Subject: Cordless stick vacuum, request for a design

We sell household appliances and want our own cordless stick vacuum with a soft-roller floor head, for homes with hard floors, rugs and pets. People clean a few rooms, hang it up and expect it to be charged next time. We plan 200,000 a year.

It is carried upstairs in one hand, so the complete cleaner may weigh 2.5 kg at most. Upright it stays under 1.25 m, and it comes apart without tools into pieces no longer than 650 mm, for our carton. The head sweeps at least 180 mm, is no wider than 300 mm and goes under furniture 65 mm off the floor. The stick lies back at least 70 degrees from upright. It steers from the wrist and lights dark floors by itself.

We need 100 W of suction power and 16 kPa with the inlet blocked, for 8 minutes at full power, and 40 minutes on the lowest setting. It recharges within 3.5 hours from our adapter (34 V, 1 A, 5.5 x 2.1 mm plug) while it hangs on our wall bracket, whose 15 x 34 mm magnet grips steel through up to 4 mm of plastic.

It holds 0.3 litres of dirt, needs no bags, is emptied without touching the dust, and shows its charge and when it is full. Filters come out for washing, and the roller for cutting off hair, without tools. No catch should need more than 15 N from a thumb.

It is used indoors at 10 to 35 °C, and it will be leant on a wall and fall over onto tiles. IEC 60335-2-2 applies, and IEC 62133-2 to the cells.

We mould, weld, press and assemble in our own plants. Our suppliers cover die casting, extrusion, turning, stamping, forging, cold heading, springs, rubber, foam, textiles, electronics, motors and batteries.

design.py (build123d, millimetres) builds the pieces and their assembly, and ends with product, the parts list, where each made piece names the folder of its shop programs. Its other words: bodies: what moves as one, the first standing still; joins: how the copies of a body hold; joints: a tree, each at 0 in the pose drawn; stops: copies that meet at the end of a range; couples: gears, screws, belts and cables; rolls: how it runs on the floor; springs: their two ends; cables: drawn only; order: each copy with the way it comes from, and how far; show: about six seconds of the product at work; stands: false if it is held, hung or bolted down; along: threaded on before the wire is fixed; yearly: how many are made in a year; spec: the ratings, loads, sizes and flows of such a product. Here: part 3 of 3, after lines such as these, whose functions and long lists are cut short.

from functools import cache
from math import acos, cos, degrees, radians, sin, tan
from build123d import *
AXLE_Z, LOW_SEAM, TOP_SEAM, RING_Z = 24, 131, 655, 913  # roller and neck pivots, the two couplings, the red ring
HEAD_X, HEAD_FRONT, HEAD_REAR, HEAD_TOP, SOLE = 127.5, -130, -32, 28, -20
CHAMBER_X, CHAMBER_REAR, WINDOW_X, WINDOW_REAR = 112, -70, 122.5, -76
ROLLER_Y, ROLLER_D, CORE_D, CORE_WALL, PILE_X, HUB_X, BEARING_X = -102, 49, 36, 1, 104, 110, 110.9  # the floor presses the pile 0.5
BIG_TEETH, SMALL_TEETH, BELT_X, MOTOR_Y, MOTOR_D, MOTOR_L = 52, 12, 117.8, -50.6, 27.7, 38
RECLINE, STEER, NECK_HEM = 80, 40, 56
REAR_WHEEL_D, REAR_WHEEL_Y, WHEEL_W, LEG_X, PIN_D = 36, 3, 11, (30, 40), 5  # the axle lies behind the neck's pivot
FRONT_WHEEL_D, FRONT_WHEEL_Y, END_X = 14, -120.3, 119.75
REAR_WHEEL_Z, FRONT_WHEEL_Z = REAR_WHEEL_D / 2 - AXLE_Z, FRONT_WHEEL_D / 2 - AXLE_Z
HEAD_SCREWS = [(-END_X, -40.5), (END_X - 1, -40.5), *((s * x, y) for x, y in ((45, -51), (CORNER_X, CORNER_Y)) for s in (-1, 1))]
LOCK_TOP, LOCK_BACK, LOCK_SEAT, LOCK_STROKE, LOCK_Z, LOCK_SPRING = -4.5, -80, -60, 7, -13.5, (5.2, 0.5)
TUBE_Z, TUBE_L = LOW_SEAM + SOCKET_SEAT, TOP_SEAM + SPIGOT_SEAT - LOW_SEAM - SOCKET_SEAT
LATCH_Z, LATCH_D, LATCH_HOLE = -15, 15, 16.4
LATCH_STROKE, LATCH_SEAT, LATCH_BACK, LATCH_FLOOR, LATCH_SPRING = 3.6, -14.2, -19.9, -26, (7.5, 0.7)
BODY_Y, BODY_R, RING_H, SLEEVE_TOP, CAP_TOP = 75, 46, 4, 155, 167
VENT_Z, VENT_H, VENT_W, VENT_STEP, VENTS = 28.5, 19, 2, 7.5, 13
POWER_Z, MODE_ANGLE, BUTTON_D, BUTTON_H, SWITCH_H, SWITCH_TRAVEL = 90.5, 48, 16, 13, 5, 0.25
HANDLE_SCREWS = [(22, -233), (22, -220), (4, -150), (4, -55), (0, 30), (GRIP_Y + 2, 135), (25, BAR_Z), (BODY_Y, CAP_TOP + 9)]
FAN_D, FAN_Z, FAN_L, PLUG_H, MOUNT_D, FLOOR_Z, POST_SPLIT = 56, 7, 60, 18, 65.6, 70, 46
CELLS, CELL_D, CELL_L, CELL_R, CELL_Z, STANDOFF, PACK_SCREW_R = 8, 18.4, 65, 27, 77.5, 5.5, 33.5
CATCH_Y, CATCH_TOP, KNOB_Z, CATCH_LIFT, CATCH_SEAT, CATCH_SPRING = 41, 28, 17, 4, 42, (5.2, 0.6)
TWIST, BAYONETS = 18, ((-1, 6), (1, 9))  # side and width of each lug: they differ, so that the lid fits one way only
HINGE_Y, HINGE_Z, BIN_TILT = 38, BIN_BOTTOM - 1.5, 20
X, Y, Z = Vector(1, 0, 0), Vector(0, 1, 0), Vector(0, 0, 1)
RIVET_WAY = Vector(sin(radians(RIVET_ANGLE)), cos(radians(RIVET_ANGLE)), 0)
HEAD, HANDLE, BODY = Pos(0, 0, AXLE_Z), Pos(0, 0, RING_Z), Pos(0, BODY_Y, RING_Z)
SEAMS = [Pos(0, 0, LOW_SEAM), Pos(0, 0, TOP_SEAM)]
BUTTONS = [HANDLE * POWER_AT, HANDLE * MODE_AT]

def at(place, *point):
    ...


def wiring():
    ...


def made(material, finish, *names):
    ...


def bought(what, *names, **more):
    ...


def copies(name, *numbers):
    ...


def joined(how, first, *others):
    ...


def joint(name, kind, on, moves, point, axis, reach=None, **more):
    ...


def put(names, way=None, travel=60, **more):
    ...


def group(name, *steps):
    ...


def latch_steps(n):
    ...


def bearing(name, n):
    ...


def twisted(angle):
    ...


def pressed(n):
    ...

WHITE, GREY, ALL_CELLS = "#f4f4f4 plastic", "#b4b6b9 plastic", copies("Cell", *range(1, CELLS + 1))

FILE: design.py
WHEELS = [(f"{side} {end.lower()} wheel", f"{end} wheel-{n}", (s * x, y, AXLE_Z + z))
          for end, x, y, z in (("Rear", LEG_X[1] + WHEEL_W / 2, REAR_WHEEL_Y, REAR_WHEEL_Z), ("Front", END_X, FRONT_WHEEL_Y, FRONT_WHEEL_Z))
          for n, side, s in ((1, "left", -1), (2, "right", 1))]
BIN_PIVOT = at(HANDLE, 0, HINGE_Y, HINGE_Z)
OUTWARD = [at(place, 0, 0, 1) - place.position for place in BUTTONS]

product = {
    "name": "Cordless stick vacuum",
    "yearly": 200000,
    "pieces": {
        **made("ABS", WHITE, "Base", "Cover", "Lower cuff", "Upper cuff", "Left shell", "Right shell", "Lid"),
        **made("PC-ABS", WHITE, "Swivel", "Neck"),
        **made("PC-ABS V0", WHITE, "Sleeve", "Cap"),
        **made("PC-ABS V0", "#c81e14 plastic", "Bulkhead"),
        **made("PC-ABS V0", "black plastic", "Cell holder"),
        **made("ABS", GREY, "Spigot", "Socket", "Button", "Roller hub", "Idle hub"),
        **made("ABS", "#55565a plastic", "Cyclone", "Skirt"),
        **made("ABS", "black plastic", "Elbow"),
        **made("PC", "clear", "Window", "Bin", "Riser"),
        **made("PC", "translucent white plastic", "Bumper"),
        **made("acetal (POM)", GREY, "Latch", "Bin catch", "Roller lock", "Roller pulley", "Motor pulley", "Rear wheel"),
        **made("acetal (POM)", "black plastic", "Front wheel"),
        **made("rubber NR", "black rubber", "Motor mount"),
        **made("rubber EPDM", "black rubber", "Grommet"),
        **made("foam", "black foam", "Inlet gasket", "Filter gasket", "Lid gasket", "Foam filter"),  # closed-cell EPDM, but the filter open-cell PU
        **made("foam", "light grey foam", "Silencer"),
        **made("felt", "black felt", "Felt strip"),
        **made("aluminium 6063-T6", "aluminium", "Wand tube", "Roller core"),
        **made("stainless steel 304", "stainless steel", "Latch spring", "Catch spring", "Lock spring"),
        **made("steel DC01", "nickel", "Cell link", "End tab"),
        **made("galvanised steel DX51D", "zinc steel", "Parking plate"),
        **made("cold-heading steel C10C", "zinc steel", "Drive dog", "Idle pin", "Wheel axle", "Pivot pin"),
        **made("brass C260", "nickel", "Contact pin"),
        **made("FR4", "green", "Main board", "Switch board", "Gauge board", "Head board", "Lamp board"),
        **bought("TAPPING 2.9x9.5", "Head screw", "Handle screw", "Body screw", "Pack screw", "Post screw", "Board screw"),
        **bought("RIVET 3x3.6", "Rivet"),
        **bought("knurled pin 1.5 x 15", "Wheel pin", finish="zinc steel", material="steel C45", grams=0.2),
        **bought("ORING 31.5x1.5", "Swivel seal"),
        **bought("BEARING 684", "Bearing inner ring", "Bearing outer ring"),
        **bought("flanged ball bearing F683ZZ, 3 x 7 x 3", "Pulley bearing inner ring", "Pulley bearing outer ring", finish="steel", material="bearing steel 100Cr6"),

        **bought("woven stainless filter mesh, 0.3 openings, as a welded sleeve 65 x 28", "Screen", finish="stainless steel", material="stainless steel 304", grams=3),
        **bought("lithium-ion cell 18650 in a steel can, 3.7 V 2.5 Ah 20 A, at most 10 milliohms", "Cell", finish="nickel", material="steel DC01", grams=45),
        **bought("JACK 5.5x2.1", "Charge socket"),
        **bought("ISO4035 M8x1", "Socket nut"),
        **bought("brushless vacuum fan motor with driver 29.6 V 400 W", "Suction motor", "Impeller", finish="aluminium", material="aluminium 6061-T6", grams=70),
        **bought("DC motor 385, 30 V 15 W 6000 rpm", "Brush motor", "Brush motor shaft", finish="zinc steel", material="steel DC01"),
        **bought("tactile switch 6 x 6 x 5, 50 mA", "Switch", "Switch plunger", finish="black plastic", material="PA6", grams=0.1),
        **bought("toothed belt 2GT 170 x 4", "Belt", finish="black rubber", material="rubber CR", grams=1),
        **bought("corrugated stretch hose with cuffs, bore 24", "Hose", finish="#303234 rubber", material="TPU", grams=12, flexible=True),
        **bought("nylon pile tape 6.5 high", "Soft pile", finish="#d8201c fabric", material="fabric", grams=22),
        **bought("carbon fibre pile tape 6.5 high", "Antistatic pile", finish="#5f6b74 fabric", material="fabric", grams=4),
        **bought("pleated HEPA filter 88 x 18", "Pleated filter", finish="white plastic", material="PP", grams=18),
        **bought("sprung crimp contact socket with locking lances for a 2.5 pin, 10 A", "Contact sleeve", finish="brass", material="phosphor bronze", grams=1),
        **bought("cable tie 2.5 x 150", "Cable tie", finish="black plastic", material="PA6", grams=0.4, flexible=True),
        **bought("phototransistor 3 mm", "Light sensor", finish="dark grey plastic", material="PC", grams=0.2),
        **bought("NTC thermistor 10k", "Thermistor", finish="black plastic", material="PA6", grams=0.2),
    },
    "bodies": {
        "head": ["Base-1"],
        # With its lock drawn back the roller tilts off the dog and comes out with its idle bearing; here it is one body with the dog
        "roller": ["Roller core-1", "Soft pile-1", "Antistatic pile-1", "Roller hub-1", "Idle hub-1", "Idle pin-1", "Drive dog-1", "Roller pulley-1",
                   *copies("Bearing inner ring", 1, 2), "Pulley bearing inner ring-1"],
        "roller lock": ["Roller lock-1"],
        "brush rotor": ["Brush motor shaft-1", "Motor pulley-1"],
        **{name: [copy] for name, copy, _ in WHEELS},
        "swivel": ["Swivel-1", "Swivel seal-1", *copies("Pivot pin", 1, 2)],
        "neck": ["Neck-1", "Hose-1", "Cable tie-1", "Spigot-1", "Latch spring-1", *copies("Contact pin", 1, 2)],
        "lower latch": ["Latch-1"],
        "wand": ["Wand tube-1", "Lower cuff-1", "Upper cuff-1", "Socket-1", "Spigot-2", "Latch spring-2", *copies("Rivet", 1, 2), *copies("Grommet", 2, 3),
                 *copies("Contact sleeve", 1, 2), *copies("Contact pin", 3, 4)],
        "upper latch": ["Latch-2"],
        "hand unit": ["Socket-2", *copies("Contact sleeve", 3, 4), *copies("Board screw", 3, 4, 5, 6), *(c for name, count in (
            ("Left shell", 1), ("Right shell", 1), ("Handle screw", len(HANDLE_SCREWS)), ("Switch", 2), ("Switch board", 2), ("Gauge board", 1), ("Elbow", 1), ("Inlet gasket", 1),
            ("Sleeve", 1), ("Cap", 1), ("Bulkhead", 1), ("Body screw", 4), ("Suction motor", 1), ("Motor mount", 2), ("Silencer", 1), ("Cell holder", 2), ("Cell", CELLS),
            ("Cell link", CELLS - 1), ("End tab", 2), ("Thermistor", 1), ("Pack screw", 4), ("Post screw", 4), ("Main board", 1), ("Charge socket", 1), ("Socket nut", 1), ("Parking plate", 1),
            ("Catch spring", 1)) for c in copies(name, *range(1, count + 1)))],
        "impeller": ["Impeller-1"],
        # A button only rests on its plunger
        "power button": ["Button-1", "Switch plunger-1"],
        "mode button": ["Button-2", "Switch plunger-2"],
        "bin catch": ["Bin catch-1"],
        # Off the cleaner, the lid twists off and takes filters and separator with it; here they stay with the bin
        "bin": ["Bin-1", "Riser-1", "Cyclone-1", "Screen-1", "Skirt-1", "Foam filter-1", "Pleated filter-1", "Lid-1", "Lid gasket-1", *copies("Filter gasket", 1, 2, 3)],
    },

    "joins": [  # plastics are welded by ultrasound and cells by spots; glue is retaining compound on bearings and nut, and seals the tube
        *joined("weld", "Cover-1", "Window-1"), *joined("glue", "Cover-1", "Light sensor-1", "Grommet-1"),
        *joined("weld", "Base-1", "Bumper-1"), *joined("glue", "Base-1", "Felt strip-1", "Lamp board-1"),
        *joined("press", "Base-1", *copies("Wheel axle", 1, 2), *copies("Wheel pin", 1, 2)),
        *joined("glue", "Roller core-1", "Soft pile-1", "Antistatic pile-1", "Roller hub-1", "Idle hub-1"),
        *joined("press", "Drive dog-1", "Roller pulley-1"), *joined("glue", "Drive dog-1", "Bearing inner ring-1", "Pulley bearing inner ring-1"),
        *joined("press", "Idle hub-1", "Idle pin-1"), *joined("glue", "Idle pin-1", "Bearing inner ring-2"),
        *joined("press", "Brush motor shaft-1", "Motor pulley-1"),
        *joined("press", "Swivel-1", *copies("Pivot pin", 1, 2)),
        *joined("glue", "Hose-1", "Spigot-1", "Swivel-1"), *joined("clamp", "Cable tie-1", "Hose-1"),
        *joined("glue", "Wand tube-1", "Socket-1", "Spigot-2"), *joined("press", "Wand tube-1", *copies("Grommet", 2, 3)),
        *joined("weld", "Neck-1", "Spigot-1"), *joined("weld", "Lower cuff-1", "Socket-1"), *joined("weld", "Upper cuff-1", "Spigot-2"),
        *(j for n in (1, 2) for j in joined("press", f"Spigot-{n}", *copies("Contact pin", 2 * n - 1, 2 * n))),
        *(j for n in (1, 2) for j in joined("snap", f"Socket-{n}", *copies("Contact sleeve", 2 * n - 1, 2 * n))),
        *joined("glue", "Elbow-1", "Socket-2", "Inlet gasket-1"),
        *(j for n in (1, 2) for j in joined("solder", f"Switch board-{n}", f"Switch-{n}")),
        *joined("snap", "Cap-1", "Sleeve-1"), *joined("glue", "Sleeve-1", "Parking plate-1"),
        *joined("glue", "Lid-1", "Lid gasket-1", "Filter gasket-3"), *joined("glue", "Cyclone-1", *copies("Filter gasket", 1, 2)),
        *joined("glue", "Suction motor-1", "Silencer-1"), *joined("glue", "Charge socket-1", "Socket nut-1"),
        *(j for n in (1, 2) for j in joined("glue", f"Cell holder-{n}", *ALL_CELLS)),
        *(j for n in range(1, CELLS) for j in joined("weld", f"Cell link-{n}", *copies("Cell", n, n + 1))),
        *joined("weld", "End tab-1", ALL_CELLS[-1]), *joined("weld", "End tab-2", ALL_CELLS[0]), *joined("glue", "Cell-4", "Thermistor-1"),
        *joined("weld", "Bin-1", "Riser-1"), *joined("weld", "Cyclone-1", "Skirt-1"), *joined("snap", "Lid-1", "Bin-1", "Cyclone-1"),  # the bayonets click over their pips
    ],
    "joints": [
        joint("brush motor", "hinge", "head", "brush rotor", (-CHAMBER_X, MOTOR_Y, AXLE_Z), X),
        joint("roller", "hinge", "head", "roller", (0, ROLLER_Y, AXLE_Z), X),
        joint("roller lock", "slide", "head", "roller lock", at(HEAD, END_X, LOCK_BACK, LOCK_Z), Y, [0, LOCK_STROKE]),
        *(joint(name, "hinge", "head", name, centre, X) for name, _, centre in WHEELS),
        joint("steer", "hinge", "head", "swivel", (0, HEAD_REAR, AXLE_Z), Y, [-STEER, STEER], holds_by="hand"),
        joint("recline", "hinge", "swivel", "neck", (0, 0, AXLE_Z), -X, [0, RECLINE], holds_by="hand", flexes="Hose-1"),  # the hose bends along with the pinned neck
        joint("lower latch", "slide", "neck", "lower latch", at(SEAMS[0], 0, LATCH_FLOOR, LATCH_Z), Y, [0, LATCH_STROKE]),
        joint("wand", "slide", "neck", "wand", SEAMS[0].position, Z, [0, 40], comes_out=True, after={"lower latch": LATCH_STROKE}, holds_by=["Latch-1", "Socket-1"]),
        joint("upper latch", "slide", "wand", "upper latch", at(SEAMS[1], 0, LATCH_FLOOR, LATCH_Z), Y, [0, LATCH_STROKE]),
        joint("hand unit", "slide", "wand", "hand unit", SEAMS[1].position, Z, [0, 40], comes_out=True, after={"upper latch": LATCH_STROKE}, holds_by=["Latch-2", "Socket-2"]),
        joint("impeller", "hinge", "hand unit", "impeller", at(BODY, 0, 0, FAN_Z), Z),
        *(joint(name, "slide", "hand unit", name, place.position, -way, [0, SWITCH_TRAVEL]) for name, place, way in zip(("power button", "mode button"), BUTTONS, OUTWARD)),
        joint("bin catch", "slide", "hand unit", "bin catch", at(BODY, 0, CATCH_Y, KNOB_Z), Z, [0, CATCH_LIFT]),
        joint("bin", "hinge", "hand unit", "bin", BIN_PIVOT, -X, [0, BIN_TILT], after={"bin catch": CATCH_LIFT}, lifts_off=True, holds_by="hand"),  # its catch holds it shut
    ],
    "stops": [
        *({"joint": "steer", "at": a, "between": ["Swivel-1", "Cover-1"]} for a in (-STEER, STEER)),
        *({"joint": "recline", "at": a, "between": ["Neck-1", "Swivel-1"]} for a in (0, RECLINE)),
        {"joint": "roller lock", "at": LOCK_STROKE, "between": ["Roller lock-1", "Base-1"]},
        {"joint": "lower latch", "at": LATCH_STROKE, "between": ["Latch-1", "Spigot-1"]},
        {"joint": "upper latch", "at": LATCH_STROKE, "between": ["Latch-2", "Spigot-2"]},
        {"joint": "bin catch", "at": CATCH_LIFT, "between": ["Bin catch-1", "Sleeve-1"]},
        {"joint": "bin", "at": BIN_TILT, "between": ["Bin-1", "Right shell-1"]},
    ],
    "couples": [{"follows": "roller", "drive": "brush motor", "between": ["Roller pulley-1", "Motor pulley-1"], "belt": "Belt-1"}],
    "rolls": {"along": [0, -1, 0], "wheels": [[name, copy] for name, copy, _ in WHEELS]},
    "springs": [
        *({"copy": f"Latch spring-{n}", "from": [fixed, at(seam, 0, LATCH_SEAT, LATCH_Z)], "to": [moving, at(seam, 0, LATCH_FLOOR, LATCH_Z)]}
          for n, seam, fixed, moving in zip((1, 2), SEAMS, ("neck", "wand"), ("lower latch", "upper latch"))),
        {"copy": "Lock spring-1", "from": ["head", at(HEAD, END_X, LOCK_SEAT, LOCK_Z)], "to": ["roller lock", at(HEAD, END_X, LOCK_BACK, LOCK_Z)]},
        {"copy": "Catch spring-1", "from": ["hand unit", at(BODY, 0, CATCH_Y, CATCH_SEAT)], "to": ["bin catch", at(BODY, 0, CATCH_Y, CATCH_TOP)]},
    ],
    "cables": wiring(),
    "order": [
        put("Base-1"), put("Felt strip-1", -Z), put("Lamp board-1", -Y), put("Bumper-1", -Y),
        *(step for n, s in ((1, -X), (2, X)) for step in (put(f"Front wheel-{n}", Z), put(f"Wheel pin-{n}", s), put(f"Rear wheel-{n}", s), put(f"Wheel axle-{n}", s))),
        put("Head board-1", Z), put(copies("Board screw", 1, 2), Z),
        group("lock", put("Roller lock-1"), put("Lock spring-1", Y)), put("@lock", Z),
        group("idle bearing", put("Idle pin-1"), put(bearing("Bearing", 2), -X)),
        group("roller", put("Roller core-1"), put("Soft pile-1", in_place="wound"), put("Antistatic pile-1", in_place="wound"),
              *(put(names, -X) for names in ("Roller hub-1", "Drive dog-1", bearing("Bearing", 1), "Roller pulley-1", bearing("Pulley bearing", 1))),
              put("Idle hub-1", X), put("@idle bearing", X)),
        put("@roller", Z),
        group("brush motor", put(["Brush motor-1", "Brush motor shaft-1"]), put("Motor pulley-1", -X)),
        put("@brush motor", Z), put("Belt-1", in_place="wound"),  # the endless belt is looped over both pulleys as they go in
        group("neck", put("Spigot-1"), put(copies("Contact pin", 1, 2), Z), *latch_steps(1), put("Neck-1", -Z, 160, aside=pressed(1)), put("Swivel-1", -Y, 80),
              put("Pivot pin-1", path=[[14, 0, 0], [0, 0, -40]]), put("Pivot pin-2", path=[[-14, 0, 0], [0, 0, -40]]),
              put("Hose-1", in_place="threaded"), put("Cable tie-1", in_place="tied"), put("Swivel seal-1", -Y)),  # the hose is squeezed short and let into its seats
        put("@neck", Z),
        group("cover", put("Cover-1"), put("Window-1", Z), put("Light sensor-1", -Z), put("Grommet-1", -Z)),
        put("@cover", path=[[0, 0, 32], [0, -40, 0]]),
        put(copies("Head screw", *range(1, len(HEAD_SCREWS) + 1)), -Z),
        # The sleeves go in with their wires crimped on. These are fed up the channel and, with the upper cuff slid down, through the spigot's deck, where the pins are crimped on
        group("lower socket", put("Socket-1"), put(copies("Contact sleeve", 1, 2), -Z)),
        group("upper spigot", put("Spigot-2"), *latch_steps(2)),
        group("wand", put("Wand tube-1"), put("Grommet-2", -Z), put("@lower socket", -Z), put("Rivet-1", -Y), put("Lower cuff-1", Z, TUBE_L + 40), put("Upper cuff-1", Z),
              *(put(name, Z, aside={"Upper cuff-1": [0, 0, -70]}) for name in ("Grommet-3", "@upper spigot")), put(copies("Contact pin", 3, 4), Z), put("Rivet-2", RIVET_WAY)),
        put("@wand", Z, aside=pressed(1)),
        group("pack", put("Cell holder-1"), put(ALL_CELLS, Z), put("Thermistor-1", Z), put("Cell holder-2", Z), put(copies("Post screw", 1, 2), -Z), put(copies("Post screw", 3, 4), Z), put(copies("Cell link", 1, 3, 5, 7), -Z),
              put([*copies("Cell link", 2, 4, 6), *copies("End tab", 1, 2)], Z),
              put("Main board-1", Z), put(copies("Board screw", 3, 4, 5, 6), Z)),  # the cells' wires are soldered here, on the bench; all else plugs in
        group("lid", put("Lid-1"), put("Filter gasket-3", -Z), put("Lid gasket-1", Z)),
        group("separator", put("Cyclone-1"), put("Filter gasket-1", -Z, 90), put("Filter gasket-2", Z), put("Screen-1", -Z), put("Skirt-1", -Z), put("Foam filter-1", Z),
              put("Pleated filter-1", Z), put("@lid", Z, turn=twisted(-TWIST))),
        group("bin", put("Bin-1"), put("Riser-1", Z, 180), put("@separator", Z, 100, turn=twisted(TWIST))),
        group("cap", put("Cap-1"), put("Charge socket-1", Z), put("Socket nut-1", -Z)),
        group("body", put("Sleeve-1"), put("Parking plate-1", path=[[0, -5, 0], [0, 0, 90]]), put("@pack", Z, 100), put(copies("Pack screw", 1, 2, 3, 4), -Z, 80),
              put("Motor mount-2", -Z, 80), put(["Suction motor-1", "Impeller-1"], -Z, 80), put("Silencer-1", -Z, 80), put("Motor mount-1", -Z),
              put("Catch spring-1", -Z), put("Bin catch-1", path=[[0, -8, 0], [0, 0, -40]]), put("Bulkhead-1", -Z), put(copies("Body screw", 1, 2, 3, 4), -Z),
              put("@cap", Z), put("@bin", -Z)),
        group("inlet", put("Socket-2"), put(copies("Contact sleeve", 3, 4), -Z), put("Elbow-1", Z), put("Inlet gasket-1", Y)),
        *(group(f"key {n}", put(f"Switch board-{n}"), put([f"Switch-{n}", f"Switch plunger-{n}"], way)) for n, way in zip((1, 2), OUTWARD)),
        group("hand unit", put("Left shell-1"), put("@inlet", X), put("@key 1", X), put("@key 2", X), put(copies("Button", 1, 2), X), put("Gauge board-1", X),
              put("@body", X, 80), put("Right shell-1", X), put(copies("Handle screw", *range(1, len(HANDLE_SCREWS) + 1)), X)),
        put("@hand unit", Z, aside=pressed(2)),
    ],
    "show": [
        {"move": {"recline": 45}, "seconds": 1.2},
        {"move": {"power button": SWITCH_TRAVEL}, "seconds": 0.2},
        {"move": {"power button": 0}, "light": True, "seconds": 0.2},
        {"move": {"roll": 250, "brush motor": 1560, "impeller": 720}, "seconds": 1.8, "steady": True},
        {"move": {"roll": 0, "steer": 25, "brush motor": 3120, "impeller": 1440}, "seconds": 1.8, "steady": True},
        {"move": {"recline": 0, "steer": 0}, "seconds": 1.2},
    ],
    "stands": False,  # held, or leant on its wall magnet
    "spec": {
        "size": [255, None, 1140], "volts": 29.6, "watts": 415, "run_hours": 0.17,
        "flows": [{"of": "air", "bar": 0.185, "in": [0, CHAMBER_REAR + 2, AXLE_Z], "out": list(at(BODY, BODY_R - 4, 0, VENT_Z))}],
    },
}
